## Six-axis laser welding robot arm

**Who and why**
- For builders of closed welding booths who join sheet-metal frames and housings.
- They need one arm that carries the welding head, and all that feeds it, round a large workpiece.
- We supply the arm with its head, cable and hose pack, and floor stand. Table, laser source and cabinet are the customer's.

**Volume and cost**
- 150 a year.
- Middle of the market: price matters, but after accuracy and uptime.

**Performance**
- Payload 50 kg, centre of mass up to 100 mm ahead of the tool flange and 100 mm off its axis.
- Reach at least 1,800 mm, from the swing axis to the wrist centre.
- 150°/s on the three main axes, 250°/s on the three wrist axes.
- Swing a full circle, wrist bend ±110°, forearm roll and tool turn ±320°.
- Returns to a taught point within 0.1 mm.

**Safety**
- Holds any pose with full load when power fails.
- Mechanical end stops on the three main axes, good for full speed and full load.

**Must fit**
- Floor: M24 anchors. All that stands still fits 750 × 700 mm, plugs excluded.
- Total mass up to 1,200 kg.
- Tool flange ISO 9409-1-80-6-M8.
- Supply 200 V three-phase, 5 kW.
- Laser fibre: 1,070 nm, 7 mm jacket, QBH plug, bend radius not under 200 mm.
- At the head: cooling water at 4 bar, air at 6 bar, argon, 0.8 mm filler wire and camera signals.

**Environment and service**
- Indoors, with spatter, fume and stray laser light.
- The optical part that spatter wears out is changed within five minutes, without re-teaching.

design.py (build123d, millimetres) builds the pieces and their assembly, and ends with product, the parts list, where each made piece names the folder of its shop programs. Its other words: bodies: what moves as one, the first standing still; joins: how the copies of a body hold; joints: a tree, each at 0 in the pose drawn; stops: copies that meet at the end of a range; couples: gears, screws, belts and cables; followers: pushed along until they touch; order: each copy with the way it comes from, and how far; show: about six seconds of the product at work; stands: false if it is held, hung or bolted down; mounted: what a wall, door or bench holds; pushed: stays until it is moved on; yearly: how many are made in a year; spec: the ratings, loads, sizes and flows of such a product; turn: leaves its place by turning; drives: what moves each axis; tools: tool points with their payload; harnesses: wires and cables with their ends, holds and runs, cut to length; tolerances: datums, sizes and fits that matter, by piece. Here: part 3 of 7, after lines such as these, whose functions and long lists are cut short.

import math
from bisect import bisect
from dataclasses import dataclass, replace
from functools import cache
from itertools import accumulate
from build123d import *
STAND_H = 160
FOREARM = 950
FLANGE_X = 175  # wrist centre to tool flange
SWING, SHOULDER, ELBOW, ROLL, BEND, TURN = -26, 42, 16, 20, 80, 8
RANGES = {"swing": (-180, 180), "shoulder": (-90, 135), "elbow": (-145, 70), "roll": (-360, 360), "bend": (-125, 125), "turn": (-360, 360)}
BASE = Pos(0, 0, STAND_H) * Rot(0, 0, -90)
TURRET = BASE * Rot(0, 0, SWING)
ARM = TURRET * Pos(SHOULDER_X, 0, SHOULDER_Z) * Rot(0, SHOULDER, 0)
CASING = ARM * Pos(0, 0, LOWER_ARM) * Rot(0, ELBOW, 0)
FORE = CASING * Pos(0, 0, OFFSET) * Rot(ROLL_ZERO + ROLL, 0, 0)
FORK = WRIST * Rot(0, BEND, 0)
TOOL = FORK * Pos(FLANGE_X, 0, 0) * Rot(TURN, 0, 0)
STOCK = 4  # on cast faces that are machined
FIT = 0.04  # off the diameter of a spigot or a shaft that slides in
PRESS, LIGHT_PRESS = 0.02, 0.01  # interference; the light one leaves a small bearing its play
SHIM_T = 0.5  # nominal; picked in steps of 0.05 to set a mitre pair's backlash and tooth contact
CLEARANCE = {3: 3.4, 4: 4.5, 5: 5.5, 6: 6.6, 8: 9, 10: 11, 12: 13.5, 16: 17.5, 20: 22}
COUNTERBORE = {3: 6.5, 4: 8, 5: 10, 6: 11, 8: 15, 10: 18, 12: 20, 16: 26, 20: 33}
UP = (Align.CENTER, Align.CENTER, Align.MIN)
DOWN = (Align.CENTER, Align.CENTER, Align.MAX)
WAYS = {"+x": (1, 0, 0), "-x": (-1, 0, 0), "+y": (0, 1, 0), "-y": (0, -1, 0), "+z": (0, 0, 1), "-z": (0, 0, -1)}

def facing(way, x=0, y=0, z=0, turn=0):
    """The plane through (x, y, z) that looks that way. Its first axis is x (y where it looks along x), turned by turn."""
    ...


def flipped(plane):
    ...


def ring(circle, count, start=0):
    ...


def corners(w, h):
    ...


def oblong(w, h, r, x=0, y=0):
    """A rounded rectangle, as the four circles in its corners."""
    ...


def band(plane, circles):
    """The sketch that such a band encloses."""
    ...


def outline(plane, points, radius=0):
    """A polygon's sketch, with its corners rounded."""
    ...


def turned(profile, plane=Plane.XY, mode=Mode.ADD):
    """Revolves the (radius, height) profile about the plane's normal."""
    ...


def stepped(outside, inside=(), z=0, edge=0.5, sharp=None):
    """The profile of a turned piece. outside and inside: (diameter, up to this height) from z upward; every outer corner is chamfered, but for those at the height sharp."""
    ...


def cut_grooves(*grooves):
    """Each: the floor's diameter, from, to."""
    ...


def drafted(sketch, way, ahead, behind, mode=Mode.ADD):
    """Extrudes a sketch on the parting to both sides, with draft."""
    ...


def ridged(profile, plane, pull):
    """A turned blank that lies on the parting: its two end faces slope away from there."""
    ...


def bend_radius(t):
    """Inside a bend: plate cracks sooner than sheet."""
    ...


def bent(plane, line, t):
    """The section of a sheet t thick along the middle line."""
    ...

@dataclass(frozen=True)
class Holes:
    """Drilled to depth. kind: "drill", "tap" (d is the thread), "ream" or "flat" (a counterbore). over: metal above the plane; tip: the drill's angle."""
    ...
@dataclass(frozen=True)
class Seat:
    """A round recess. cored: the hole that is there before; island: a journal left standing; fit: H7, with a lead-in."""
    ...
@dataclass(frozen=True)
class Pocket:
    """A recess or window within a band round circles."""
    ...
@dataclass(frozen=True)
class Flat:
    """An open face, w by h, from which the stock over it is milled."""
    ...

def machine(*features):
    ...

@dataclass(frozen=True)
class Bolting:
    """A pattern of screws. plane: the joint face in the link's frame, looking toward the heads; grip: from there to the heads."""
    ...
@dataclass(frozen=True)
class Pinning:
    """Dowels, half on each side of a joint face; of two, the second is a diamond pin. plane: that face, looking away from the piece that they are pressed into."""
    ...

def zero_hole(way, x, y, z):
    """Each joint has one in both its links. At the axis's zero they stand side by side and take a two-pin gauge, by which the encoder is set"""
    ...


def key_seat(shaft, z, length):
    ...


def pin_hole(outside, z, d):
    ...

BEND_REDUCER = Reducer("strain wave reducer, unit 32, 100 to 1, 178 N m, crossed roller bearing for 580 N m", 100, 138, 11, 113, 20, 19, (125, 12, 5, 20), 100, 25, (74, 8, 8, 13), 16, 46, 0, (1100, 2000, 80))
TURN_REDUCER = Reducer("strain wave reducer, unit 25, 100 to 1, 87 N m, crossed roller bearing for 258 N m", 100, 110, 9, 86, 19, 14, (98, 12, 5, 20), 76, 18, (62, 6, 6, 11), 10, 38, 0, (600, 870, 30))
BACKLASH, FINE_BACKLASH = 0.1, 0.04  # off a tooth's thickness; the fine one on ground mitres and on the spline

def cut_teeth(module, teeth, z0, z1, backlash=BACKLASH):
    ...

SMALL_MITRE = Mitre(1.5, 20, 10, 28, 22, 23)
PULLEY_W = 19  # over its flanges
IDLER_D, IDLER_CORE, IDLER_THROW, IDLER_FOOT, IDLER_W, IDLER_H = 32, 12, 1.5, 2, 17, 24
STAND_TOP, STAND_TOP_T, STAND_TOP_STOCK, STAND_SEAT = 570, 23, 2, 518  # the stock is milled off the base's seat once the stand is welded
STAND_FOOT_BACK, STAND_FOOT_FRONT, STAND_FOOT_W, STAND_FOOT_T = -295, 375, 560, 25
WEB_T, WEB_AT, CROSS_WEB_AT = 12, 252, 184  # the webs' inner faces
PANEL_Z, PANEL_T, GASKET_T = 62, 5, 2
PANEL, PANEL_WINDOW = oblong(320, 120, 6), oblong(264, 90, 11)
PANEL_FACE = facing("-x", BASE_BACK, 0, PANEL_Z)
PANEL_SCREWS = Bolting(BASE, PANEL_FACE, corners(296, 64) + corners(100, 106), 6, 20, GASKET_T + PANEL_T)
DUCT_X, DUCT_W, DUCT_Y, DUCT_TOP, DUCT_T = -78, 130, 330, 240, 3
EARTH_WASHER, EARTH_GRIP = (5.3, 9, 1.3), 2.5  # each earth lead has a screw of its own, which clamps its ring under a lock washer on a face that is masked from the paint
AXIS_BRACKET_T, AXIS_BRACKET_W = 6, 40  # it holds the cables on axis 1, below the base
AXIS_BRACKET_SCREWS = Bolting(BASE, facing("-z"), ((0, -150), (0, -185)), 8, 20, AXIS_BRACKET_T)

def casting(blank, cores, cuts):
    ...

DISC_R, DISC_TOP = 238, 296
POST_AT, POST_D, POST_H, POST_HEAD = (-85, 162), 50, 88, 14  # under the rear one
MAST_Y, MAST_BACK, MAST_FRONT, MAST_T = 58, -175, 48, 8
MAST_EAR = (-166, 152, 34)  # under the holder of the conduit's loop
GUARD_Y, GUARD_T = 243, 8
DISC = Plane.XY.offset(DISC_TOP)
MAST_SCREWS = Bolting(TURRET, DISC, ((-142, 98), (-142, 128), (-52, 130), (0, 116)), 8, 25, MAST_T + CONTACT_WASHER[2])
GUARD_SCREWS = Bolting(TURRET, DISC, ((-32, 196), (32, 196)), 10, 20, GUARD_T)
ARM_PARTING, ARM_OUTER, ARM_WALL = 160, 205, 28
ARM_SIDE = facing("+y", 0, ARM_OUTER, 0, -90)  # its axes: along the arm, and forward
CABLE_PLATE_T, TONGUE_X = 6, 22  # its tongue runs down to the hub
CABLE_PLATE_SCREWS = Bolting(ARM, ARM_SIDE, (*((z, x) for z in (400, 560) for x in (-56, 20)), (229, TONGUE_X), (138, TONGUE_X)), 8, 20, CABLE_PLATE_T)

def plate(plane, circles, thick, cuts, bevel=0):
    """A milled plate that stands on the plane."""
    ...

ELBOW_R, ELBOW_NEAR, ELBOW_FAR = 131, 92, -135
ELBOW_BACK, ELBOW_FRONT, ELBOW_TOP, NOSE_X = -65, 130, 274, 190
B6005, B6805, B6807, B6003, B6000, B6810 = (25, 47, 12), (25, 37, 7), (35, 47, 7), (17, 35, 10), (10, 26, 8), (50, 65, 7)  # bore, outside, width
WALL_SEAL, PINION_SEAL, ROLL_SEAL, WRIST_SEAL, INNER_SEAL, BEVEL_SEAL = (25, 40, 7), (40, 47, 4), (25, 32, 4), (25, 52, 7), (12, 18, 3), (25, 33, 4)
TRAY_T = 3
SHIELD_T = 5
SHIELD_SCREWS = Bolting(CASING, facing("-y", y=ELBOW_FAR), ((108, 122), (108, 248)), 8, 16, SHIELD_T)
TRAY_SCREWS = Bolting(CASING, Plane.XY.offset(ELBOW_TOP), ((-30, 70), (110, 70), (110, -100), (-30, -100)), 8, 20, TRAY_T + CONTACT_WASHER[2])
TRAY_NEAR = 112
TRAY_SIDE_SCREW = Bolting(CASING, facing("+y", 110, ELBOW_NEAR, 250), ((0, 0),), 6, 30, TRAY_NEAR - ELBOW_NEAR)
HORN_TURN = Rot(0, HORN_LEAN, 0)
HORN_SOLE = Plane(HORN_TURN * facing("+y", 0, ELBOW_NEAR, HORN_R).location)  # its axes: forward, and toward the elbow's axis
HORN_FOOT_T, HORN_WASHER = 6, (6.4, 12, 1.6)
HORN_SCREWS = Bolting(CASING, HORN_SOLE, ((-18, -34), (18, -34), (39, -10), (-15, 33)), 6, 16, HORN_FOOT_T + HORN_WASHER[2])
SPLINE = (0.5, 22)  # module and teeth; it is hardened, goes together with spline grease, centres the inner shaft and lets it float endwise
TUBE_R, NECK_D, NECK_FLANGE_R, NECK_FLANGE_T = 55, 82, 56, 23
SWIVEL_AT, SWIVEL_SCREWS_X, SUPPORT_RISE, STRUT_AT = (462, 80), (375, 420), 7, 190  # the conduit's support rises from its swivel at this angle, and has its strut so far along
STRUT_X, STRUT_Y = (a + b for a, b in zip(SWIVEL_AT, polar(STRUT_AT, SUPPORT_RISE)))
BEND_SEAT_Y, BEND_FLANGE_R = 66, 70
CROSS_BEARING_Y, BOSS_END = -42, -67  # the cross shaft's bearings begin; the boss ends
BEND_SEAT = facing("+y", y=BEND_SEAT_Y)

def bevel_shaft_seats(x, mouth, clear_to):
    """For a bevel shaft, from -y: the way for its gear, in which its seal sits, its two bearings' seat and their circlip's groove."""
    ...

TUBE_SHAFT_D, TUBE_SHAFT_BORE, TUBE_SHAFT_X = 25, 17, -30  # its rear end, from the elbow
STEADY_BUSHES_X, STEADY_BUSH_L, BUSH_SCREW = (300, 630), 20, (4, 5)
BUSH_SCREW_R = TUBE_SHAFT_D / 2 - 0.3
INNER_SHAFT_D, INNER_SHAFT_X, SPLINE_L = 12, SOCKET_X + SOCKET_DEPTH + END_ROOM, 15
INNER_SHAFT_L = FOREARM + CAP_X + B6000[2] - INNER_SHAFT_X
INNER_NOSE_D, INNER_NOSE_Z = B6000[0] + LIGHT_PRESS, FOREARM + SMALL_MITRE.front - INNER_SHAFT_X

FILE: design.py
INNER_SHAFT = stepped([(INNER_SHAFT_D, INNER_NOSE_Z), (INNER_NOSE_D, INNER_SHAFT_L)], edge=0.4)
SMALL_PIN, LARGE_PIN = (3, 20), (5, 36)
INNER_PIN_HOLE = pin_hole(INNER_NOSE_D, FOREARM + SMALL_MITRE.pin_z - INNER_SHAFT_X, SMALL_PIN[0])
SPLINE_NECK = (9.5, SPLINE_L, SPLINE_L + 9)  # where the hob runs out
STEADY_BUSH = stepped([(TUBE_SHAFT_BORE - 0.15, STEADY_BUSH_L)], [(INNER_SHAFT_D + 0.08, STEADY_BUSH_L)])
BUSH_GROOVE = (2 * (BUSH_SCREW_R - BUSH_SCREW[1]), STEADY_BUSH_L / 2 - 2.2, STEADY_BUSH_L / 2 + 2.2)


def make_inner_shaft():
    with BuildPart() as shaft:
        turned(INNER_SHAFT)
        cut_grooves(SPLINE_NECK)
        cut_teeth(*SPLINE, 0, SPLINE_L, FINE_BACKLASH)
        machine(INNER_PIN_HOLE)
    return shaft.part


def make_steady_bush():
    with BuildPart() as bush:
        turned(STEADY_BUSH)
        cut_grooves(BUSH_GROOVE)
    return bush.part


# A bevel shaft's z runs from the apex of its mitre gear toward -y
WRIST_PULLEY_TEETH, WRIST_PULLEY_HUB, WRIST_PULLEY_BORE, WRIST_KEY_L = 20, 9, 12, 16
PULLEY_Z = 2 * B6003[2] - CROSS_BEARING_Y
PULLEY_END = PULLEY_Z + WRIST_PULLEY_HUB + PULLEY_W
BEVEL_SHAFT = stepped([(10, SMALL_MITRE.back), (BEVEL_SEAL[0], -CROSS_BEARING_Y - SHIM_T), (B6003[0] + LIGHT_PRESS, PULLEY_Z - 0.5), (WRIST_PULLEY_BORE - FIT / 2, PULLEY_END - 1)], z=SMALL_MITRE.front, edge=0.4)
BEVEL_KEY_Z = PULLEY_Z + 6
PULLEY_WASHER = (5.3, 15, 2)  # DIN 7349 M5
BEVEL_SHAFT_CUTS = (key_seat(WRIST_PULLEY_BORE, BEVEL_KEY_Z, WRIST_KEY_L), pin_hole(10, SMALL_MITRE.pin_z, SMALL_PIN[0]), Holes(Plane.XY.offset(PULLEY_END - 1), ((0, 0),), 5, 10, "tap"))


def make_bevel_shaft():
    with BuildPart() as shaft:
        turned(BEVEL_SHAFT)
        machine(*BEVEL_SHAFT_CUTS)
    return shaft.part


COUNTER_X = 95  # the counter shaft
IDLER = (COUNTER_X / 2, 18.15, IDLER_D / 2)  # it draws a belt of 295 tight; its throw takes up 1 of length each way
CASE_INNER, CASE_FLOOR, CASE_OUTER, BELT_COVER_T = -58, -70, -99, 6
TURN_SEAT_X, TURN_HOUSING_R, BRIDGE_END = 143, 56, BEND_SEAT_Y + BEND_REDUCER.face - 2
TOOL_FLANGE_D, TOOL_PILOT = 100, 2
TURN_SEAT = facing("+x", TURN_SEAT_X)
BELT_CASE_FACE, CHEEK_FACE = facing("-y", y=CASE_OUTER), facing("+y", y=BRIDGE_END)
BELT_CASE = ((-30, 26, 34), (-36, 0, 30), (-30, -26, 34), (55, -34, 30), (118, -20, 20), (122, 0, 18), (118, 20, 20), (55, 34, 30))
BELT_COVER = ((-30, 26, 31), (-30, -26, 31), (55, -34, 27), (118, -20, 17), (118, 20, 17), (55, 34, 27))
CHEEK = ((0, 0, BEND_FLANGE_R + 1), (124, -24, 12), (124, 24, 12))
TURN_CASE_SCREWS = TURN_REDUCER.case_bolts(FORK, TURN_SEAT)
BELT_COVER_SCREWS = Bolting(FORK, BELT_CASE_FACE, ((-44, 36), (-44, -36), (50, -50), (124, -26), (124, 26), (50, 50)), 5, 16, BELT_COVER_T)
IDLER_AT = facing("-y", IDLER[0], CASE_FLOOR, IDLER[1])
IDLER_SCREW = Bolting(FORK, IDLER_AT, ((IDLER_THROW, 0),), 5, 30, IDLER_H, "ISO7380")
BEND_OUTPUT_SCREWS = BEND_REDUCER.output_bolts(FORK, BEND_SEAT, 20, 9)
CHEEK_SCREWS = Bolting(FORK, CHEEK_FACE, tuple((110 + a, b) for a, b in corners(26, 44)), 8, 30, 11)
CHEEK_PINS = Pinning(FORK, CHEEK_FACE, ((92, 0), (126, 0)), 6, 20)
FORK_PORTS = Holes(facing("+z", COUNTER_X, 0, 25), ((0, 56), (0, -30)), 8, 13, "tap", through=True)
CASE_SCREWS = [Bolting(FORK, Plane(Rot(angle, 0, 0) * facing("+z", 131, 0, TURN_HOUSING_R).location), ((0, 0),), 5, 10, 4) for angle in (-30, 30, 150, 210)]  # of the coil's case
FORK_JIG_HOLES = tuple(screws.tapped() for screws in CASE_SCREWS)
TOOL_FLANGE_SCREWS = TURN_REDUCER.output_bolts(FORK * Rot(TURN, 0, 0), TURN_SEAT, 16, 7)


@cache
def fork_blank():
    with BuildPart() as blank:
        with BuildPart():  # the belt case
            extrude(band(Plane.XZ, BELT_CASE), 120)
            drafted(outline(Plane.XY, [(-80, CASE_OUTER - 5), (150, CASE_OUTER - 5), (150, CASE_INNER + 1.5), (-80, CASE_INNER + 1.5)]), "+z", 70, 70, Mode.INTERSECT)
        with BuildPart():  # the bridge
            extrude(band(Plane.XZ, ((COUNTER_X, 0, 21.5), (108, -26, 14), (124, -26, 14), (126, 0, 13), (124, 26, 14), (108, 26, 14))), 100, both=True)
            drafted(outline(Plane.XY, [(60, CASE_FLOOR), (150, CASE_FLOOR), (150, BRIDGE_END + STOCK), (60, BRIDGE_END + STOCK)]), "+z", 70, 70, Mode.INTERSECT)
        ridged([(0, 96), (28, 96), (TURN_HOUSING_R - 3, 110), (TURN_HOUSING_R, 116), (TURN_HOUSING_R, TURN_SEAT_X + STOCK), (0, TURN_SEAT_X + STOCK)], facing("+x"), "+z")
    return blank.part


@cache
def fork_cores():
    with BuildPart() as core:
        turned([(0, COUNTER_X), (13, COUNTER_X), (15, 125), (36, 127), (39, 130), (40, TURN_SEAT_X + 45), (0, TURN_SEAT_X + 45)], facing("+x"))
        turned([(0, CASE_OUTER - 40), (13.5, CASE_OUTER - 40), (13.5, 60), (9, 65), (0, 65)], facing("+y", COUNTER_X))
    return (core.part,)


FORK_CUTS = (
    Flat(Plane(BELT_CASE_FACE.location * Pos(38, 0)), 216, 136, 5),
    Pocket(BELT_CASE_FACE, ((0, 0, 36), (COUNTER_X, 0, 27), (*IDLER[:2], IDLER[2] + 4)), CASE_FLOOR - CASE_OUTER), IDLER_SCREW.tapped(), Seat(facing("-y", y=CASE_FLOOR), 58, 14),
    *bevel_shaft_seats(COUNTER_X, CASE_FLOOR, 0), BELT_COVER_SCREWS.tapped(),
    Flat(Plane(CHEEK_FACE.location * Pos(106, 0)), 76, 86, STOCK), CHEEK_SCREWS.tapped(), CHEEK_PINS.seats(),
    Seat(facing("+y", y=CASE_INNER), 76, 0, 58, 2), Seat(facing("+y", y=CASE_INNER), B6810[1], CASE_INNER - BOSS_END, 58, fit=True),
    Seat(TURN_SEAT, 2 * TURN_HOUSING_R + 2, 0, over=5), TURN_REDUCER.seat(TURN_SEAT), Seat(TURN_SEAT.offset(-TURN_REDUCER.depth - 1), 36, TURN_SEAT_X - TURN_REDUCER.depth - 1 - COUNTER_X), TURN_CASE_SCREWS.tapped(),
    Holes(FORK_PORTS.plane, FORK_PORTS.points, 16, 0, "flat", over=16), FORK_PORTS, zero_hole("+z", TURN_SEAT_X - 8, 0, TURN_HOUSING_R))


def make_wrist_fork():
    return casting(fork_blank(), fork_cores(), FORK_CUTS + FORK_JIG_HOLES)


CHEEK_T, COVER_BEVEL, BELT_COVER_BEVEL = 20, 3, 2
CHEEK_CUTS = (Seat(flipped(CHEEK_FACE), BEND_REDUCER.output, BEND_SEAT_Y + BEND_REDUCER.face - BRIDGE_END, fit=True),
              CHEEK_PINS.mates(), BEND_OUTPUT_SCREWS.sunk(9), BEND_OUTPUT_SCREWS.clear(), CHEEK_SCREWS.sunk(9), CHEEK_SCREWS.clear())
CHEEK_ZERO = zero_hole("+z", 0, BRIDGE_END + 8, CHEEK[0][2])
BELT_COVER_PORT = Holes(BELT_CASE_FACE.offset(BELT_COVER_T), ((COUNTER_X / 2, -10),), 10, BELT_COVER_T, "tap", through=True)  # for the probe that reads the belt's tension
BELT_COVER_CUTS = (BELT_COVER_SCREWS.clear(), BELT_COVER_PORT)


def make_wrist_cheek():
    return plate(CHEEK_FACE, CHEEK, CHEEK_T, (*CHEEK_CUTS, CHEEK_ZERO), COVER_BEVEL)


def make_belt_cover():
    return plate(BELT_CASE_FACE, BELT_COVER, BELT_COVER_T, BELT_COVER_CUTS, BELT_COVER_BEVEL)


# ISO 9409-1-80-6-M8; the face lies on z = 0
TOOL_FLANGE_T = FLANGE_X - TURN_SEAT_X - TURN_REDUCER.face
TOOL_FLANGE = stepped([(TOOL_FLANGE_D, 0)], [(TURN_REDUCER.output, -TOOL_FLANGE_T), (20, -6), (50, 0)], -TOOL_FLANGE_T - TOOL_PILOT)
TOOL_FACE = facing("+x", turn=15)
SENSOR_T = 45
SENSOR_SCREWS = Bolting(TOOL, TOOL_FACE, ring(80, 6, 30), 8, 30, 18)
TOOL_PIN, TOOL_PIN_AT = (8, 16), ((40, 0),)
TOOL_FLANGE_CLOCK = Plane(Rot(0, 0, -15))
TOOL_ZERO = Holes(Plane(TOOL_FLANGE_CLOCK.location * facing("+y", 0, TOOL_FLANGE_D / 2, -TOOL_FLANGE_T / 2).location), ((0, 0),), 5, 8, "ream", tip=118)  # the zero hole of axis 6
TOOL_FLANGE_CUTS = (Holes(TOOL_FLANGE_CLOCK, TOOL_FLANGE_SCREWS.points, COUNTERBORE[6], TOOL_FLANGE_T - TOOL_FLANGE_SCREWS.grip, "flat"),
                    Holes(TOOL_FLANGE_CLOCK, TOOL_FLANGE_SCREWS.points, CLEARANCE[6], TOOL_FLANGE_T, through=True),
                    Holes(Plane.XY, SENSOR_SCREWS.points, 8, TOOL_FLANGE_T + TOOL_PILOT, "tap", through=True), Holes(Plane.XY, TOOL_PIN_AT, TOOL_PIN[0], TOOL_PIN[1] / 2, "ream"))


def make_tool_flange():
    with BuildPart() as flange:
        turned(TOOL_FLANGE)
        machine(*TOOL_FLANGE_CUTS, TOOL_ZERO)
    return flange.part


# ================================================================ connector panel
SHELF_W, SHELF_END, SHELF_TOP = 200, -62, 25
PANEL_IN, PANEL_OUT = PANEL_FACE.offset(GASKET_T), PANEL_FACE.offset(GASKET_T + PANEL_T)  # their axes: y, and down
# Place, hole, pitch of the screws, flange. Each socket has its own flat seal
SOCKETS = {"Process socket": ((-112, -28), 24, 27, 36), "Media socket": ((-100, 14), 36, 35, 44), "Signal socket": ((100, 10), 24, 27, 36)}
# A heavy-duty bulkhead housing of size 24B, in the panel's middle: cut-out, pitch of the screws, flange, and the pitch of its six modules
POWER_HOLE, POWER_PITCH, POWER_FLANGE, MODULE_PITCH = (108, 35), (130, 32), (140, 43), 14.6
SOCKET_FLANGE = 4
SHELF = facing("+z", -172, 0, SHELF_TOP)
BOARD_L, BOARD_W, BOARD_T, STANDOFF_H = 84, 58, 1.6, 8
BOARD_AT = Plane(SHELF.location * Pos(-4, 66, STANDOFF_H))
BOARD_SCREWS = Bolting(BASE, BOARD_AT, corners(BOARD_L - 8, BOARD_W - 8), 3, 6, BOARD_T)
STANDOFF_HOLES = replace(BOARD_SCREWS.tapped(PANEL_T), plane=BOARD_AT.offset(-STANDOFF_H))
STANDOFF_THREAD = Holes(Plane.XY.offset(STANDOFF_H), ((0, 0),), 3, 6, "flat")
BATTERY_AT, BATTERY_D, BATTERY_L = Plane(PANEL_OUT.location * Pos(104, -28) * Rot(0, 0, 90)), 20, 56
BATTERY_SCREWS = Bolting(BASE, BATTERY_AT, ((0, -18), (0, 18)), 4, 10, SOCKET_FLANGE)
EARTH_SCREW = Bolting(BASE, SHELF, ((70, 4), (70, 30)), 5, 8, EARTH_GRIP)
SOCKET_SCREWS = Bolting(BASE, PANEL_OUT, corners(*POWER_PITCH) + tuple((y + a, z + b) for (y, z), _, pitch, _ in SOCKETS.values() for a, b in corners(pitch, pitch)), 4, 10, SOCKET_FLANGE)


def make_power_socket():
    """The panel's outside is z = 0. Its locking levers are left off"""
    w, h = POWER_HOLE
    with BuildPart() as socket:
        extrude(band(Plane.XY, oblong(*POWER_FLANGE, 4)), SOCKET_FLANGE)
        extrude(band(Plane.XY, oblong(w + 11, POWER_FLANGE[1] - 1, 5)), 28)
        extrude(band(Plane.XY, oblong(w - 1, h - 1, 4)), -22)
        machine(Pocket(Plane.XY.offset(28), oblong(w + 3, h, 3), 10), opening(Plane.XY.offset(SOCKET_FLANGE), CLEARANCE[4], SOCKET_FLANGE, corners(*POWER_PITCH)))
    return socket.part


@cache
def make_socket(hole, pitch, flange):
    """A flanged bulkhead socket; the panel's outside is z = 0."""
    with BuildPart() as socket:
        turned(stepped([(hole - 0.5, 24)], [(0, 10), (hole - 6, 24)], -22))
        with BuildSketch():
            RectangleRounded(flange, flange, 4)
            with Locations(*corners(pitch, pitch)):
                Circle(CLEARANCE[4] / 2, mode=Mode.SUBTRACT)
        extrude(amount=SOCKET_FLANGE)
    return socket.part


def make_standoff():
    with BuildPart() as standoff:
        with BuildSketch():
            RegularPolygon(2.75, 6, major_radius=False)
        extrude(amount=STANDOFF_H)
        Cylinder(1.5, 6, align=DOWN)
        machine(STANDOFF_THREAD)
    return standoff.part


AXES = tuple(RANGES)
ENCODER_AMPS = 0.1


def signal_pins():
    """Of J1, toward the signal socket."""
    return {"+5V_IN": 1, "GND": 9, "SCREEN": 8, **{f"D{k + 1}{side}": k + first for k in range(len(AXES)) for side, first in (("+", 2), ("-", 10))}}


def encoder_pins(k):
    """The plug and the pin of each net of encoder k; GND' is the battery's return. The screens reach earth by the board's plated holes and its pillars."""
    nets = ("+5V", "GND", "VBAT", "GND'", f"D{k + 1}+", f"D{k + 1}-")
    pins = {net: 3 * (k % 3) + 1 + n // 2 + 11 * (n % 2) for n, net in enumerate(nets)} | {"SCREEN": (10, 11, 21)[k % 3]}
    return {net: (f"J{2 + k // 3}", pin) for net, pin in pins.items()}


def make_encoder_board():
    with BuildPart() as board:
        with BuildSketch():
            Rectangle(BOARD_L, BOARD_W)
            with Locations(*BOARD_SCREWS.points):
                Circle(1.6, mode=Mode.SUBTRACT)
        extrude(amount=BOARD_T)
    return board.part


def make_battery():
    """The cell is changed from outside, under a screw cap. The panel's outside is z = 0."""
    with BuildPart() as battery:
        turned(stepped([(BATTERY_D - 0.5, 0), (BATTERY_D + 2, 18)], z=-BATTERY_L, edge=1))
        extrude(band(Plane.XY, ((0, 18, 6), (0, 0, 14), (0, -18, 6), (0, 0, 14))), SOCKET_FLANGE)
        machine(replace(BATTERY_SCREWS.clear(), plane=Plane.XY.offset(BATTERY_SCREWS.grip)))
    return battery.part


# ================================================================ holders of conduit and harness
@dataclass(frozen=True)
class Holder:
    """A hinged polyamide holder on a foot. plane: under the foot, its first axis along the cable; eyes: further bores, each across and up from the first, and its diameter.
    Its hinge and catch are left off"""
    frame: Location
    plane: Plane
    bore: float
    height: float
    eyes: tuple = ()

    @property
    def sizes(self):
        return self.bore, self.height, self.eyes

    def bolts(self):
        return Bolting(self.frame, self.plane, HOLDER_SCREWS, 5, 10, HOLDER_FOOT, "ISO7380")

    def hold(self, copy, eye=None):
        across, up, _ = (0, 0, 0) if eye is None else self.eyes[eye]
        return {"by": copy, "at": at(self.frame * self.plane.location, 0, across, self.height + up), "along": way(self.frame * self.plane.location, "+x")}


HOLDER_W, HOLDER_WALL, HOLDER_FOOT, HOLDER_SCREWS = 26, 5, 5, ((-21, 0), (21, 0))
CONDUIT_D, HEAD_CONDUIT_D, GAS_CONDUIT_D, BUNDLE_D, COIL_D, FIBRE_D, HOSE_D = 53, 34, 22, 32, 21, 7, 6


@cache
def make_holder(bore, height, eyes):
    with BuildPart() as holder:
        Box(54, 24, HOLDER_FOOT, align=UP)
        with BuildSketch(Plane.YZ):
            Rectangle(min(24, bore + HOLDER_WALL), height, align=(Align.CENTER, Align.MIN))
            with Locations((0, height)):
                Circle(bore / 2 + HOLDER_WALL)
            for across, up, d in eyes:
                add(band(Plane.XY, ((0, height, d / 2 + 8), (across, height + up, d / 2 + 3))))
            for across, up, d in ((0, 0, bore), *eyes):
                with Locations((across, height + up)):
                    Circle(d / 2, mode=Mode.SUBTRACT)
        extrude(amount=HOLDER_W / 2, both=True)
        machine(Holes(Plane.XY.offset(HOLDER_FOOT), HOLDER_SCREWS, CLEARANCE[5], HOLDER_FOOT, through=True))
    return holder.part


INSERT_L = 6


def insert_holes(bolting):
    """For heat-set inserts in a printed piece."""
    return Holes(bolting.plane, bolting.points, bolting.m + 1, max(INSERT_L, bolting.length - bolting.grip) + 1, "flat")


def make_insert(m):
    with BuildPart() as insert:
        turned(stepped([(m + 1, 0)], [(m, 0)], -INSERT_L, 0))
    return insert.part


def inserts(bolting):
    return [bolting.frame * bolting.plane.location * Pos(p) * make_insert(bolting.m) for p in bolting.points]


BULKHEAD_L, BULKHEAD_FLANGE = 24, 4


def bulkhead_bolts(frame, plane, bore, length=10):
    return Bolting(frame, plane, ring(bore + 22, 2), 5, length, BULKHEAD_FLANGE)


@cache
def make_bulkhead(bore, length=BULKHEAD_L):
    """A flanged conduit connector; the sheet's outside is z = 0."""
    with BuildPart() as bulkhead:
        extrude(band(Plane.XY, ((bore / 2 + 11, 0, 7), (0, 0, bore / 2 + 5.5), (-bore / 2 - 11, 0, 7), (0, 0, bore / 2 + 5.5))), BULKHEAD_FLANGE)
        turned(stepped([(bore + 10, length)], edge=1.5))
        Cylinder(bore / 2, length, align=UP, mode=Mode.SUBTRACT)
        machine(bulkhead_bolts(Location(), Plane.XY, bore).clear())
    return bulkhead.part


COUPLER_NOSE, COUPLER_TAIL = 14, 20


def make_coupler_socket(bore):
    """The fixed half of a multi-coupling; the sheet's outside is z = 0."""
    with BuildPart() as socket:
        add(make_bulkhead(bore, BULKHEAD_FLANGE))
        Cylinder(bore / 2, BULKHEAD_FLANGE, align=UP)
        turned(stepped([(bore - 0.5, COUPLER_NOSE)], z=-COUPLER_TAIL, edge=1))
    return socket.part


def make_coupler_plug(bore):
    """Its half on the conduit, with the coupling nut."""
    with BuildPart() as plug:
        turned(stepped([(bore + 10, BULKHEAD_L)], [(bore - 0.4, COUPLER_NOSE), (0, BULKHEAD_L)], BULKHEAD_FLANGE, 1))
    return plug.part


def opening(plane, d, t, points=((0, 0),)):
    return Holes(plane, points, d, t, through=True)


def at(frame, x=0, y=0, z=0):
    return [round(v, 3) for v in (frame * Pos(x, y, z)).position]


def way(frame, direction):
    return [round(v, 6) for v in (frame * Pos(WAYS.get(direction, direction))).position - frame.position]


# ================================================================ sheet pieces
BASE_HOLDER = Holder(BASE, Plane(SHELF.location * Pos(80, -40)), BUNDLE_D, 24)
AXIS_HOLDER = Holder(BASE, facing("-y", 0, BASE_HOLDER.height, -42, 90), BUNDLE_D, BASE_HOLDER.height)
PANEL_TAPS = (SOCKET_SCREWS.tapped(PANEL_T), BATTERY_SCREWS.tapped(PANEL_T))
SHELF_TAPS = (STANDOFF_HOLES, EARTH_SCREW.tapped(PANEL_T), BASE_HOLDER.bolts().tapped(PANEL_T))


def make_connector_panel():
    """It laps the base's window all round, and shuts it on a gasket."""
    with BuildPart() as panel:
        extrude(band(PANEL_IN, PANEL), PANEL_T)
        machine(PANEL_SCREWS.clear(), *PANEL_TAPS, *(opening(PANEL_OUT, hole, PANEL_T, (place,)) for place, hole, *_ in SOCKETS.values()), opening(BATTERY_AT, BATTERY_D, PANEL_T),
                Pocket(PANEL_OUT, oblong(*POWER_HOLE, 3), PANEL_T))
    return panel.part


def make_panel_gasket():
    with BuildPart() as gasket:
        extrude(band(PANEL_FACE, PANEL), GASKET_T)
        machine(PANEL_SCREWS.clear(), Pocket(PANEL_IN, PANEL_WINDOW, GASKET_T))
    return gasket.part


def make_panel_shelf():
    """It is welded to the panel's back, and draws out with it."""
    with BuildPart() as shelf:
        with BuildSketch(facing("+z", PANEL_IN.origin.X, 0, SHELF_TOP)) as plan:
            Rectangle(SHELF_END - PANEL_IN.origin.X, SHELF_W, align=(Align.MIN, Align.CENTER))
            fillet(plan.vertices().group_by(Axis.X)[-1], 6)
        extrude(amount=-PANEL_T)
        machine(*SHELF_TAPS)
    return shelf.part


AXIS_BRACKET_TAPS = (AXIS_HOLDER.bolts().tapped(AXIS_BRACKET_T),)


def make_axis_bracket():
    t = AXIS_BRACKET_T
    with BuildPart() as bracket:
        extrude(bent(Plane.YZ, [(197, -t / 2), (AXIS_HOLDER.height + t / 2, -t / 2), (AXIS_HOLDER.height + t / 2, -74)], t), AXIS_BRACKET_W / 2, both=True)
        machine(AXIS_BRACKET_SCREWS.clear(), *AXIS_BRACKET_TAPS)
    return bracket.part


def make_cable_duct():
    """For the cell's cables. It rises beside the base, open toward it, and is welded to the stand's foot and top."""
    t, floor, lip = DUCT_T, STAND_FOOT_T - STAND_H, STAND_TOP / 2
    x0, x1, y = DUCT_X - DUCT_W / 2 + t / 2, DUCT_X + DUCT_W / 2 - t / 2, DUCT_Y - t / 2
    with BuildPart() as duct:
        extrude(bent(Plane.XY.offset(floor + 12), [(x0, lip), (x0, y), (x1, y), (x1, lip)], t), DUCT_TOP - floor - 22)
        extrude(bent(Plane.YZ.offset(DUCT_X), [(WEB_AT + WEB_T + 2, floor + t / 2), (y, floor + t / 2), (y, DUCT_TOP), (lip, DUCT_TOP)], t), DUCT_W / 2 - 3 * t, both=True)
    return duct.part


MAST_TOP, MAST_RETURN, MAST_BEND, MAST_FOOT_END = 724, -32, MAST_T + bend_radius(MAST_T) + 1, 20
MAST_OUTLET = facing("-x", MAST_BACK, 2, 670, 90)
MAST_OUTLET_SCREWS = bulkhead_bolts(TURRET, MAST_OUTLET, CONDUIT_D)
MAST_HOLDER = Holder(TURRET, facing("-y", 0, MAST_Y, 615, 90), BUNDLE_D, MAST_Y)
LOOP_HOLDER = Holder(TURRET, facing("+z", *MAST_EAR[:2], DISC_TOP + MAST_T, 60), CONDUIT_D, 36, ((35, 14, FIBRE_D), (0, 47, GAS_CONDUIT_D)))

MAST_DOOR_AT, MAST_DOOR, MAST_WINDOW, MAST_DOOR_T = facing("+y", -92, MAST_Y + MAST_T, 560), oblong(124, 300, 6), oblong(80, 256, 12), 2
MAST_DOOR_SCREWS = Bolting(TURRET, MAST_DOOR_AT, corners(100, 276), 5, 8, MAST_DOOR_T, "ISO7380")
MAST_LID, MAST_LID_T = oblong(238, 136, 6, -63, 6), 5
FEEDER_SOLE, FEEDER_FAR = MAST_TOP + MAST_LID_T, -50
FEEDER = [(-58, FEEDER_SOLE), (50, FEEDER_SOLE), (90, 740), (186, 770), (215, 840), (78, 940), (6, 892), (-92, 880)]
FEEDER_AT, FEEDER_DOOR_T = facing("+y", 58, MAST_Y, 816), 8
FEEDER_HUB, FEEDER_KNOB, FEEDER_KNOB_AT = 56, 30, (-9, 63)
WIRE_OUTLET = Plane((-46, 2, FEEDER_SOLE - 12), x_dir=(0, 1, 0), z_dir=(-1, 0, -1))  # it points down and back, into one wide arc of the liner
FEEDER_SOCKET = facing("-y", -10, FEEDER_FAR, 790)
FEEDER_SCREWS = Bolting(TURRET, facing("-z", z=FEEDER_SOLE), ((-35, 34), (-35, -40), (22, -4)), 6, 16, MAST_LID_T)
FEEDER_DOOR_SCREWS = Bolting(TURRET, FEEDER_AT, ((-128, -48), (134, -18), (-96, 68)), 5, 16, FEEDER_DOOR_T, "ISO7380")
MAST_TAPS = (MAST_OUTLET_SCREWS.tapped(MAST_T), MAST_DOOR_SCREWS.tapped(MAST_T), *(holder.bolts().tapped(MAST_T) for holder in (MAST_HOLDER, LOOP_HOLDER)))


def make_cable_mast():
    """A cabinet round the harness's branches, open toward motors 1 and 2."""
    t, y, back, front, low = MAST_T, MAST_Y + MAST_T / 2, MAST_BACK + MAST_T / 2, MAST_FRONT - MAST_T / 2, DISC_TOP + MAST_BEND
    x0, x1 = MAST_BACK + MAST_BEND, MAST_FRONT - MAST_BEND
    with BuildPart() as mast:
        extrude(outline(Plane.XZ.offset(-MAST_Y), [(x0, low), (x1, low), (x1, MAST_TOP), (x0, MAST_TOP)]), -t)
        extrude(bent(Plane.YZ.offset(x0), [(y, low), (y, DISC_TOP + t / 2), (144, DISC_TOP + t / 2)], t), MAST_FOOT_END - x0)
        extrude(bent(Plane.XY.offset(DISC_TOP + 40), [(front, MAST_RETURN), (front, y), (back, y), (back, MAST_RETURN)], t), MAST_TOP - DISC_TOP - 40)
        with BuildSketch(DISC), Locations(MAST_EAR[:2]):
            Circle(MAST_EAR[2])
        extrude(amount=t)
        machine(MAST_SCREWS.clear(), *MAST_TAPS, opening(MAST_OUTLET, CONDUIT_D, t), Pocket(MAST_DOOR_AT, MAST_WINDOW, t), opening(DISC.offset(t), POST_D + 6, t, (POST_AT,)))
    return mast.part


def make_mast_lid():
    """It is welded on the mast, and carries the feeder."""
    with BuildPart() as lid:
        extrude(band(Plane.XY.offset(MAST_TOP), MAST_LID), MAST_LID_T)
        machine(FEEDER_SCREWS.clear(), Pocket(Plane.XY.offset(FEEDER_SOLE), oblong(44, 22, 8, WIRE_OUTLET.origin.X + 6, WIRE_OUTLET.origin.Y), MAST_LID_T))
    return lid.part


def make_mast_door():
    with BuildPart() as door:
        extrude(band(MAST_DOOR_AT, MAST_DOOR), MAST_DOOR_T)
        machine(MAST_DOOR_SCREWS.clear())
    return door.part


KNOB_STEM = (8, 12)
KNOB_HOLE = Holes(FEEDER_AT, (FEEDER_KNOB_AT,), KNOB_STEM[0], KNOB_STEM[1] + 4, "tap")


def make_wire_feeder():
    """Its spool and rolls lie behind its door"""
    with BuildPart() as feeder:
        extrude(outline(Plane.XZ.offset(-MAST_Y), FEEDER, 10), MAST_Y - FEEDER_FAR)
        chamfer(feeder.edges().group_by(Axis.Y)[0], 4)
        turned(stepped([(14, 0)], z=-30, edge=1), WIRE_OUTLET)
        machine(FEEDER_SCREWS.tapped(), FEEDER_DOOR_SCREWS.tapped(), KNOB_HOLE)
    return feeder.part


def make_feeder_door():
    """With the cap over the drive roll's hub."""
    with BuildPart() as door:
        extrude(outline(Plane.XZ.offset(-MAST_Y), FEEDER, 10), -FEEDER_DOOR_T)
        chamfer(door.edges().group_by(Axis.Y)[-1], 3)
        turned(stepped([(FEEDER_HUB, 16), (24, 26)], edge=2), FEEDER_AT)
        machine(FEEDER_DOOR_SCREWS.clear(), opening(FEEDER_AT.offset(FEEDER_DOOR_T), 16, FEEDER_DOOR_T, (FEEDER_KNOB_AT,)))
    return door.part


def make_feeder_knob():
    """It sets the force of the feeder's rolls."""
    with BuildPart() as knob:
        turned(stepped([(KNOB_STEM[0], 0), (14, 10)], z=-KNOB_STEM[1], sharp=10))
        turned(stepped([(FEEDER_KNOB, 26)], z=10, edge=4))
    return knob.part


GUARD = ((-34, 351, 34), (100, 351, 34), (192, 570, 46))


def make_conduit_guard():
    """It keeps the conduit's loop off the shoulder."""
    t, y = GUARD_T, GUARD_Y + GUARD_T / 2
    with BuildPart() as guard:
        extrude(band(Plane.XZ.offset(-GUARD_Y), GUARD), -t)
        extrude(bent(Plane.YZ, [(y, GUARD[0][1]), (y, DISC_TOP + t / 2), (178, DISC_TOP + t / 2)], t), 56, both=True)
        machine(GUARD_SCREWS.clear())
    return guard.part


CABLE_DECK = ARM_SIDE.offset(CABLE_PLATE_T)
COVER_T, COVER_FRONT, COVER_BACK, COVER_TOP, COVER_SPAN, COVER_FOOT = 2, 42, -104, 290, (290, 684), 22
ARM_HOLDERS = tuple(Holder(ARM, Plane(CABLE_DECK.location * Pos(z, -14) * Rot(0, 0, lean)), CONDUIT_D, 35, eyes)
                    for z, lean, eyes in ((325, 0, ((-35, 14, FIBRE_D), (-50, -10, GAS_CONDUIT_D))), (648, 14, ((-35, 0, FIBRE_D),))))
COVER_NOTCH = (622, 250)  # in its back, above this height and up to this depth, for the gas hose
HORN_NOTCH, HORN_CORNER = (652, -80), 44  # in the cover above this height and behind this line, and the plate's radius there: the horn's room while the elbow's buffer is squeezed
COVER_SCREWS = Bolting(ARM, CABLE_DECK, ((320, COVER_FRONT + 14), (650, COVER_FRONT + 14), (320, COVER_BACK - 14), (600, COVER_BACK - 14)), 5, 8, COVER_T, "ISO7380")
BOX_T, BOX_FRONT, BOX_BACK, BOX_SPAN, BOX_FLOOR, BOX_RIM = 3, -215, -355, (452, 750), 120, 248  # the horn passes its top edge
BOX_SCREWS = Bolting(ARM, facing("+x", BOX_FRONT, 172, 600), ((0, -52), (0, 52)), 6, 16, CABLE_PLATE_T)
ARM_EARTH_SCREW = Bolting(ARM, CABLE_DECK, ((480, 26),), 5, 8, EARTH_GRIP)
CABLE_PLATE_TAPS = (COVER_SCREWS.tapped(CABLE_PLATE_T), ARM_EARTH_SCREW.tapped(CABLE_PLATE_T), *(holder.bolts().tapped(CABLE_PLATE_T) for holder in ARM_HOLDERS))


def make_cable_plate():
    """It carries the conduit and its cover, and on an arm the gas box."""
    t, y, x = CABLE_PLATE_T, ARM_OUTER + CABLE_PLATE_T / 2, BOX_FRONT + CABLE_PLATE_T / 2
    *rounds, (top, back, r) = oblong(COVER_SPAN[1] - COVER_SPAN[0] + 8, COVER_FRONT - COVER_BACK + 2 * COVER_FOOT + 4, 8, sum(COVER_SPAN) / 2, (COVER_FRONT + COVER_BACK) / 2)
    with BuildPart() as sheet:
        extrude(band(ARM_SIDE, (*rounds, (top + r - HORN_CORNER, back - r + HORN_CORNER, HORN_CORNER))), t)
        extrude(band(ARM_SIDE, oblong(210, 52, 8, 205, TONGUE_X)), t)
        extrude(bent(Plane.XY.offset(BOX_SCREWS.plane.origin.Z), [(COVER_BACK, y), (x, y), (x, 152)], t), 66, both=True)
        machine(CABLE_PLATE_SCREWS.clear(), BOX_SCREWS.clear(), *CABLE_PLATE_TAPS)
    return sheet.part


def make_conduit_cover():
    foot, top, bevel = CABLE_DECK.origin.Y + COVER_T / 2, COVER_TOP - COVER_T / 2, 20
    line = [(COVER_FRONT + COVER_FOOT, foot), (COVER_FRONT, foot), (COVER_FRONT, top - bevel), (COVER_FRONT - bevel, top), (COVER_BACK + bevel, top), (COVER_BACK, top - bevel), (COVER_BACK, foot), (COVER_BACK - COVER_FOOT, foot)]
    with BuildPart() as cover:
        extrude(bent(Plane.XY.offset(COVER_SPAN[0]), line, COVER_T), COVER_SPAN[1] - COVER_SPAN[0])
        with Locations((COVER_BACK + COVER_T, COVER_NOTCH[1], COVER_NOTCH[0])):
            Box(2 * COVER_FOOT, COVER_TOP, COVER_SPAN[1], align=(Align.MAX, Align.MAX, Align.MIN), mode=Mode.SUBTRACT)
        with Locations((HORN_NOTCH[1], COVER_TOP, HORN_NOTCH[0])):
            Box(2 * COVER_FOOT, COVER_TOP, COVER_SPAN[1], align=(Align.MAX, Align.MAX, Align.MIN), mode=Mode.SUBTRACT)
        machine(COVER_SCREWS.clear())
    return cover.part


BOX_X, BOX_Z = (BOX_FRONT + BOX_BACK) / 2, sum(BOX_SPAN) / 2
GAS_UNIT_AT = facing("+y", BOX_X + 16, BOX_FLOOR + BOX_T, 676)
GAS_UNIT = (70, 130, 116)
GAS_UNIT_SCREWS = Bolting(ARM, flipped(GAS_UNIT_AT), ((0, -45), (0, 45)), 5, 10, BOX_T, "ISO7380")
GAS_UNIT_HOLES = replace(GAS_UNIT_SCREWS.tapped(), plane=facing("-z"))
GAS_IN, GAS_OUT = (BOX_FRONT, 226, 650), (-324, 190, BOX_SPAN[1])
GAS_PORTS, GROMMET_D = (facing("+x", *GAS_IN), facing("+z", *GAS_OUT)), 20
DOOR_SCREW = Bolting(ARM, facing("-x", BOX_BACK, BOX_RIM - 14, BOX_Z), ((0, 0),), 6, 10, BOX_T)
WINDOW, PANE_T = oblong(70, 130, 5, -290, 648), 3
HINGES_Z, HINGE_D, HINGE_L = (490, 705), 8, 25


def make_gas_box():
    t, floor = BOX_T, BOX_FLOOR + BOX_T / 2
    (z0, z1), x0, x1 = (BOX_SPAN[0] + t / 2, BOX_SPAN[1] - t / 2), BOX_BACK + t / 2, BOX_FRONT - t / 2
    with BuildPart() as box:
        extrude(bent(Plane.XY.offset(BOX_Z), [(x0, BOX_RIM), (x0, floor), (x1, floor), (x1, BOX_RIM)], t), (z1 - z0) / 2 - 2 * t, both=True)
        extrude(bent(Plane.YZ.offset(BOX_X), [(BOX_RIM, z0), (floor, z0), (floor, z1), (BOX_RIM, z1)], t), (x1 - x0) / 2 - 2 * t, both=True)
        machine(GAS_UNIT_SCREWS.clear(), BOX_SCREWS.clinched(t), DOOR_SCREW.clinched(t), *(opening(port, GROMMET_D, t) for port in GAS_PORTS))
    return box.part


def make_grommet():
    with BuildPart() as grommet:
        turned(stepped([(GROMMET_D + 3, -BOX_T), (GROMMET_D, 0), (GROMMET_D + 5, 2.5)], [(14, 2.5)], -BOX_T - 2.5, 1))
    return grommet.part


def make_box_door():
    t, y, x = BOX_T, BOX_RIM + 1.5 * BOX_T, BOX_BACK - BOX_T / 2
    with BuildPart() as door:
        extrude(bent(Plane.XY.offset(BOX_SPAN[0]), [(BOX_FRONT, y), (x, y), (x, BOX_RIM - 26)], t), BOX_SPAN[1] - BOX_SPAN[0])
        machine(DOOR_SCREW.clear(), Pocket(facing("-y", y=BOX_RIM + t), WINDOW, t))
    return door.part


def make_window_pane():
    with BuildPart() as pane:
        extrude(band(facing("-y", y=BOX_RIM + BOX_T), [(x, z, r + 8) for x, z, r in WINDOW]), PANE_T)
    return pane.part


def make_hinge_half(pin):
    """Of a weld-on hinge: the half with the pin stands below z = 0, the other above."""
    with BuildPart() as half:
        turned(stepped([(HINGE_D, 0), (4, 12)], z=-HINGE_L, edge=1) if pin else stepped([(HINGE_D, HINGE_L)], [(4.1, 13), (0, HINGE_L)], edge=1))
        with Locations((-HINGE_D / 2, -BOX_T / 2 if pin else 1.5 * BOX_T, -HINGE_L / 2 if pin else HINGE_L / 2)):
            Box(2, 6 if pin else BOX_T, HINGE_L - 4, align=(Align.MIN, Align.MAX, Align.CENTER))
    return half.part


def make_gas_unit():
    with BuildPart() as unit:
        Box(*GAS_UNIT, align=UP)
        fillet(unit.edges().filter_by(Axis.Z), 5)
        machine(GAS_UNIT_HOLES)
    return unit.part


TRAY_BACK, TRAY_FRONT = -194, 233
TRAY_TOP = Plane.XY.offset(ELBOW_TOP + TRAY_T)
TRAY_SIDE = [(TRAY_FRONT, ELBOW_TOP - 8), (TRAY_BACK, ELBOW_TOP - 8), (-207, 219), (-209, 150), (-188, 84), (-122, 108), (-30, 172), (-8, 246), (40, 246), (54, 234), (TRAY_FRONT, 234)]
MOTOR_GUARD, MOTOR_GUARD_T, MOTOR_GUARD_SPAN = [(-134, TRAY_NEAR - TRAY_T - 1), (-200, TRAY_NEAR - TRAY_T - 1), (-250, 40), (-250, -60)], 2, (30, 160)
MOTOR_GUARD_SCREWS = Bolting(CASING, facing("+y", y=TRAY_NEAR - TRAY_T), ((-150, -145), (-180, -105)), 5, 10, TRAY_T, "ISO7380")
HOOD_T, HOOD_FRONT, HOOD_FAR, HOOD_NEAR, HOOD_TOP = 2, -62, -62, 78, 356
HOOD_BACK, HOOD_TOP_BACK = -186, -152
HOOD_SCREWS = Bolting(CASING, TRAY_TOP, tuple((x, y) for x in (-170, -90) for y in (HOOD_FAR - 14, HOOD_NEAR + 14)), 5, 8, HOOD_T, "ISO7380")
HOOD_OUTLET = facing("+x", HOOD_FRONT, 8, 316)
HOOD_OUTLET_SCREWS = bulkhead_bolts(CASING, HOOD_OUTLET, HEAD_CONDUIT_D)
FIBRE_HOLDER = Holder(CASING, Plane(TRAY_TOP.location * Pos(-110, -112)), 2 * FIBRE_D, 40)
TRAY_NUTS = (HOOD_SCREWS, FIBRE_HOLDER.bolts())
TRAY_PASS = oblong(72, 56, 12, -146, 46)
SPRING_PITCH, SPRING_D, SPRING_WIRE, SPRING_COILS = 20, 61, 7, 11


def make_dress_tray():
    t, y, z = TRAY_T, TRAY_NEAR - TRAY_T / 2, ELBOW_TOP + TRAY_T / 2
    with BuildPart() as tray:
        extrude(bent(Plane.YZ.offset(TRAY_BACK), [(ELBOW_FAR, z), (y, z), (y, TRAY_SIDE[0][1])], t), TRAY_FRONT - TRAY_BACK)
        extrude(outline(Plane.XZ.offset(-TRAY_NEAR), TRAY_SIDE), t)
        machine(TRAY_SCREWS.clear(), TRAY_SIDE_SCREW.clear(), *(screws.clinched(t) for screws in TRAY_NUTS), MOTOR_GUARD_SCREWS.clear(), Pocket(TRAY_TOP, TRAY_PASS, t))
    return tray.part


def make_fibre_guide():
    """The fibre is pushed in past two lips, and slides in it."""
    with BuildPart() as guide:
        add(make_holder(*FIBRE_HOLDER.sizes))
        with Locations((0, 0, FIBRE_HOLDER.height)):
            Box(HOLDER_W, FIBRE_D - 1.5, FIBRE_HOLDER.bore, align=UP, mode=Mode.SUBTRACT)
    return guide.part


def make_motor_guard():
    """It shuts off the wrist's motors and their plugs behind the tray's side."""
    with BuildPart() as guard:
        extrude(bent(Plane.XY.offset(MOTOR_GUARD_SPAN[0]), MOTOR_GUARD, MOTOR_GUARD_T), MOTOR_GUARD_SPAN[1] - MOTOR_GUARD_SPAN[0])
        machine(MOTOR_GUARD_SCREWS.clinched(MOTOR_GUARD_T))
    return guard.part


HORN_WALL, HORN_SECTION, HORN_FLARE, HORN_KNEE = 3.5, (54, 42, 12), (46, 58), 148  # its root flares backward by so much, over this height; above the knee it leans over
HORN_MOUTH = Plane(HORN_TURN * Plane((-59, 329, 220), x_dir=(1, 0.28, 0), z_dir=(-0.28, 1, 0.16)).location)
HORN_MOUTH_SCREWS = bulkhead_bolts(CASING, Plane(HORN_MOUTH.location * Rot(0, 0, 90)), CONDUIT_D)
HORN_CLIP_L = 12
HORN_CLIPS = (Plane(HORN_MOUTH.location * Pos(-40, 9, -HORN_CLIP_L / 2)), Plane(HORN_SOLE.location * Pos(-36, -20, 83) * Rot(0, 0, 35)))


def fibre_clip(plane, root, length):
    """The fibre is pushed in past two lips."""
    extrude(band(plane, ((0, 0, FIBRE_D / 2 + 2), (*root, FIBRE_D / 2 + 2))), length / 2, both=True)
    with BuildSketch(plane, mode=Mode.PRIVATE) as mouth:
        Circle(FIBRE_D / 2)
        Rectangle(FIBRE_D, FIBRE_D - 1.5, align=(Align.MAX, Align.CENTER))
    extrude(mouth.sketch, length / 2, both=True, mode=Mode.SUBTRACT)


def horn_tube(inset, mode):
    (w, h, r), (flare, flare_h) = (size - k * inset for size, k in zip(HORN_SECTION, (2, 2, 1))), HORN_FLARE
    sections = [band(HORN_SOLE, oblong(w + flare, h, r, -flare / 2)), *(band(HORN_SOLE.offset(z), oblong(w, h, r)) for z in (flare_h, HORN_KNEE)),
                *(band(HORN_MOUTH.offset(z), oblong(60 - 2 * inset, 60 - 2 * inset, 26 - inset)) for z in (-10, 0))]
    loft(sections, ruled=True, mode=mode)


def make_conduit_horn():
    with BuildPart() as horn:
        horn_tube(0, Mode.ADD)
        extrude(band(HORN_SOLE, [(x, y, 8) for x, y in (*HORN_SCREWS.points[:3], (22, 18), HORN_SCREWS.points[3])]), HORN_FOOT_T)
        ear, hub = CONDUIT_D / 2 + 11, CONDUIT_D / 2 + 6
        extrude(band(HORN_MOUTH_SCREWS.plane, ((ear, 0, 8), (0, 0, hub), (-ear, 0, 8), (0, 0, hub))), -10)
        for clip in HORN_CLIPS:
            fibre_clip(clip, (12, -2), HORN_CLIP_L)
        horn_tube(HORN_WALL, Mode.SUBTRACT)
        with Locations(HORN_SOLE.location * Pos(-HORN_FLARE[0], 0)):  # the way into the trough
            Box(2 * HORN_FLARE[0], HORN_SECTION[1] - 2 * HORN_WALL - 2, TRAY_NEAR - ELBOW_NEAR, align=(Align.CENTER, Align.CENTER, Align.MIN), mode=Mode.SUBTRACT)
        machine(HORN_SCREWS.clear(), insert_holes(HORN_MOUTH_SCREWS))
    return horn.part


def make_edge_guard():
    """A rubber channel on the edge of the tray's opening."""
    wall, lip = 1.2, 2.5
    with BuildPart() as guard:
        for plane in (TRAY_TOP.offset(wall), TRAY_TOP.offset(-TRAY_T)):
            extrude(band(plane, [(x, y, r + lip) for x, y, r in TRAY_PASS]), -wall)
        extrude(band(TRAY_TOP, TRAY_PASS), -TRAY_T)
        extrude(band(TRAY_TOP, [(x, y, r - wall) for x, y, r in TRAY_PASS]), 2 * TRAY_T, both=True, mode=Mode.SUBTRACT)
    return guard.part


def make_dress_hood():
    t, foot, top, x = HOOD_T, TRAY_TOP.origin.Z + HOOD_T / 2, HOOD_TOP - HOOD_T / 2, HOOD_FRONT - HOOD_T / 2
    line = [(HOOD_FAR - 22, foot), (HOOD_FAR, foot), (HOOD_FAR, top), (HOOD_NEAR, top), (HOOD_NEAR, foot), (HOOD_NEAR + 22, foot)]
    with BuildPart() as hood:
        extrude(bent(Plane.YZ.offset(HOOD_BACK), line, t), HOOD_FRONT - HOOD_BACK - 3 * t)
        side = [(HOOD_BACK, foot - t), (HOOD_FRONT, foot - t), (HOOD_FRONT, top + t), (HOOD_TOP_BACK, top + t), (HOOD_TOP_BACK, top - 3 * t), (HOOD_BACK, foot + 3 * t)]
        extrude(outline(Plane.XZ, side), HOOD_NEAR + 30, both=True, mode=Mode.INTERSECT)
        extrude(bent(Plane.XZ.offset(-(HOOD_FAR + HOOD_NEAR) / 2), [(x - 10, top), (x, top), (x, foot)], t), (HOOD_NEAR - HOOD_FAR) / 2 - 2 * t, both=True)
        machine(HOOD_SCREWS.clear(), HOOD_OUTLET_SCREWS.clinched(t), opening(HOOD_OUTLET, HEAD_CONDUIT_D, t))
    return hood.part


def make_joint_shield():
    """It keeps the dress pack off the far side of the roll joint."""
    with BuildPart() as shield:
        extrude(outline(SHIELD_SCREWS.plane, [(94, 262), (94, 108), (138, 60), (138, -30), (195, -76), (260, 0), (250, 220), (TRAY_FRONT, 262)], 8), SHIELD_T)
        machine(SHIELD_SCREWS.clear())
    return shield.part


def make_conduit_spring():
    """A bend guard round the conduit, on a collar that grips the connector."""
    with BuildPart() as spring:
        with BuildLine():
            coil = Helix(SPRING_PITCH, SPRING_PITCH, SPRING_D / 2, (0, 0, 18))
        with BuildSketch(Plane(coil @ 0, z_dir=coil % 0)):
            Circle(SPRING_WIRE / 2)
        turn = sweep(path=coil, is_frenet=True, mode=Mode.PRIVATE)
        turned(stepped([(SPRING_D + SPRING_WIRE + 5, 23)], [(HEAD_CONDUIT_D + 10, 23)], 11, 0))
        add([Pos(0, 0, k * SPRING_PITCH) * turn for k in range(SPRING_COILS)])
    return spring.part


SUPPORT = FORE * Pos(SWIVEL_AT) * Rot(0, 0, SUPPORT_RISE) * Rot(-90, 0, 0)  # it turns with the forearm; its z points away from it
SUPPORT_T, SUPPORT_W, SUPPORT_SPAN, SUPPORT_TOP, SUPPORT_LOW = 3, 58, (-16, 326), 19, -17
KNUCKLE_L = SUPPORT_W - 2 * SUPPORT_T
SUPPORT_SCREWS = [Bolting(SUPPORT, facing(way, y=side * KNUCKLE_L / 2), ((0, 0), (STRUT_AT, 0)), 6, 16, SUPPORT_T) for way, side in (("+y", 1), ("-y", -1))]
KNUCKLE_HOLES = tuple(replace(screws.tapped(), points=((0, 0),)) for screws in SUPPORT_SCREWS)
SWIVEL_SOLE, SWIVEL_T = SWIVEL_AT[1] - TUBE_R, 8
SWIVEL_SCREWS = Bolting(FORE, facing("+y", y=TUBE_R), tuple((x, 0) for x in SWIVEL_SCREWS_X), 6, 20, SWIVEL_T)
STRUT_L, STRUT_STUD = STRUT_Y - TUBE_R, (8, 10)
GUIDE_AT, GUIDE_BORE, GUIDE_W, GUIDE_WALL = Pos(296, 0, 64) * Rot(0, -31, 0), 56, 28, 10
GUIDE_CLIP, GUIDE_CLIP_L = Plane(GUIDE_AT * Pos(0, 0, 50) * Rot(0, 12, 0) * facing("+x", turn=-90).location), 16
GUIDE_SCREWS = Bolting(SUPPORT, Plane.XY.offset(SUPPORT_TOP), ((240, 0), (260, 0)), 5, 12, 5, "ISO7380")


def make_conduit_support():
    """A channel, open toward the forearm."""
    t, y, z = SUPPORT_T, (SUPPORT_W - SUPPORT_T) / 2, SUPPORT_TOP - SUPPORT_T / 2
    with BuildPart() as support:
        extrude(bent(Plane.YZ.offset(SUPPORT_SPAN[0]), [(-y, SUPPORT_LOW), (-y, z), (y, z), (y, SUPPORT_LOW)], t), SUPPORT_SPAN[1] - SUPPORT_SPAN[0])
        machine(*(screws.clear() for screws in SUPPORT_SCREWS), GUIDE_SCREWS.clinched(t))
    return support.part


def knuckle(d):
    turned(stepped([(d, KNUCKLE_L / 2)], z=-KNUCKLE_L / 2, edge=1), facing("+y"))


def make_support_swivel():
    """Its knuckle lies on y, and its saddle on the forearm below."""
    sole, back = -SWIVEL_SOLE, SWIVEL_SCREWS_X[0] - SWIVEL_AT[0] - 15
    with BuildPart() as swivel:
        extrude(band(Plane.XY.offset(sole + SWIVEL_T), oblong(18 - back, 32, 8, (18 + back) / 2)), -2 * SWIVEL_T)
        extrude(band(Plane.XZ, ((0, 0, 13), (-26, sole + SWIVEL_T, 4), (12, sole + SWIVEL_T, 4))), 13, both=True)
        knuckle(30)
        turned([(0, back), (TUBE_R, back), (TUBE_R, 30), (0, 30)], facing("+x", z=-SWIVEL_AT[1]), Mode.SUBTRACT)
        machine(*KNUCKLE_HOLES, opening(Plane.XY.offset(sole + SWIVEL_T), CLEARANCE[6], 2 * SWIVEL_T, tuple((x - SWIVEL_AT[0], 0) for x in SWIVEL_SCREWS_X)))
    return swivel.part
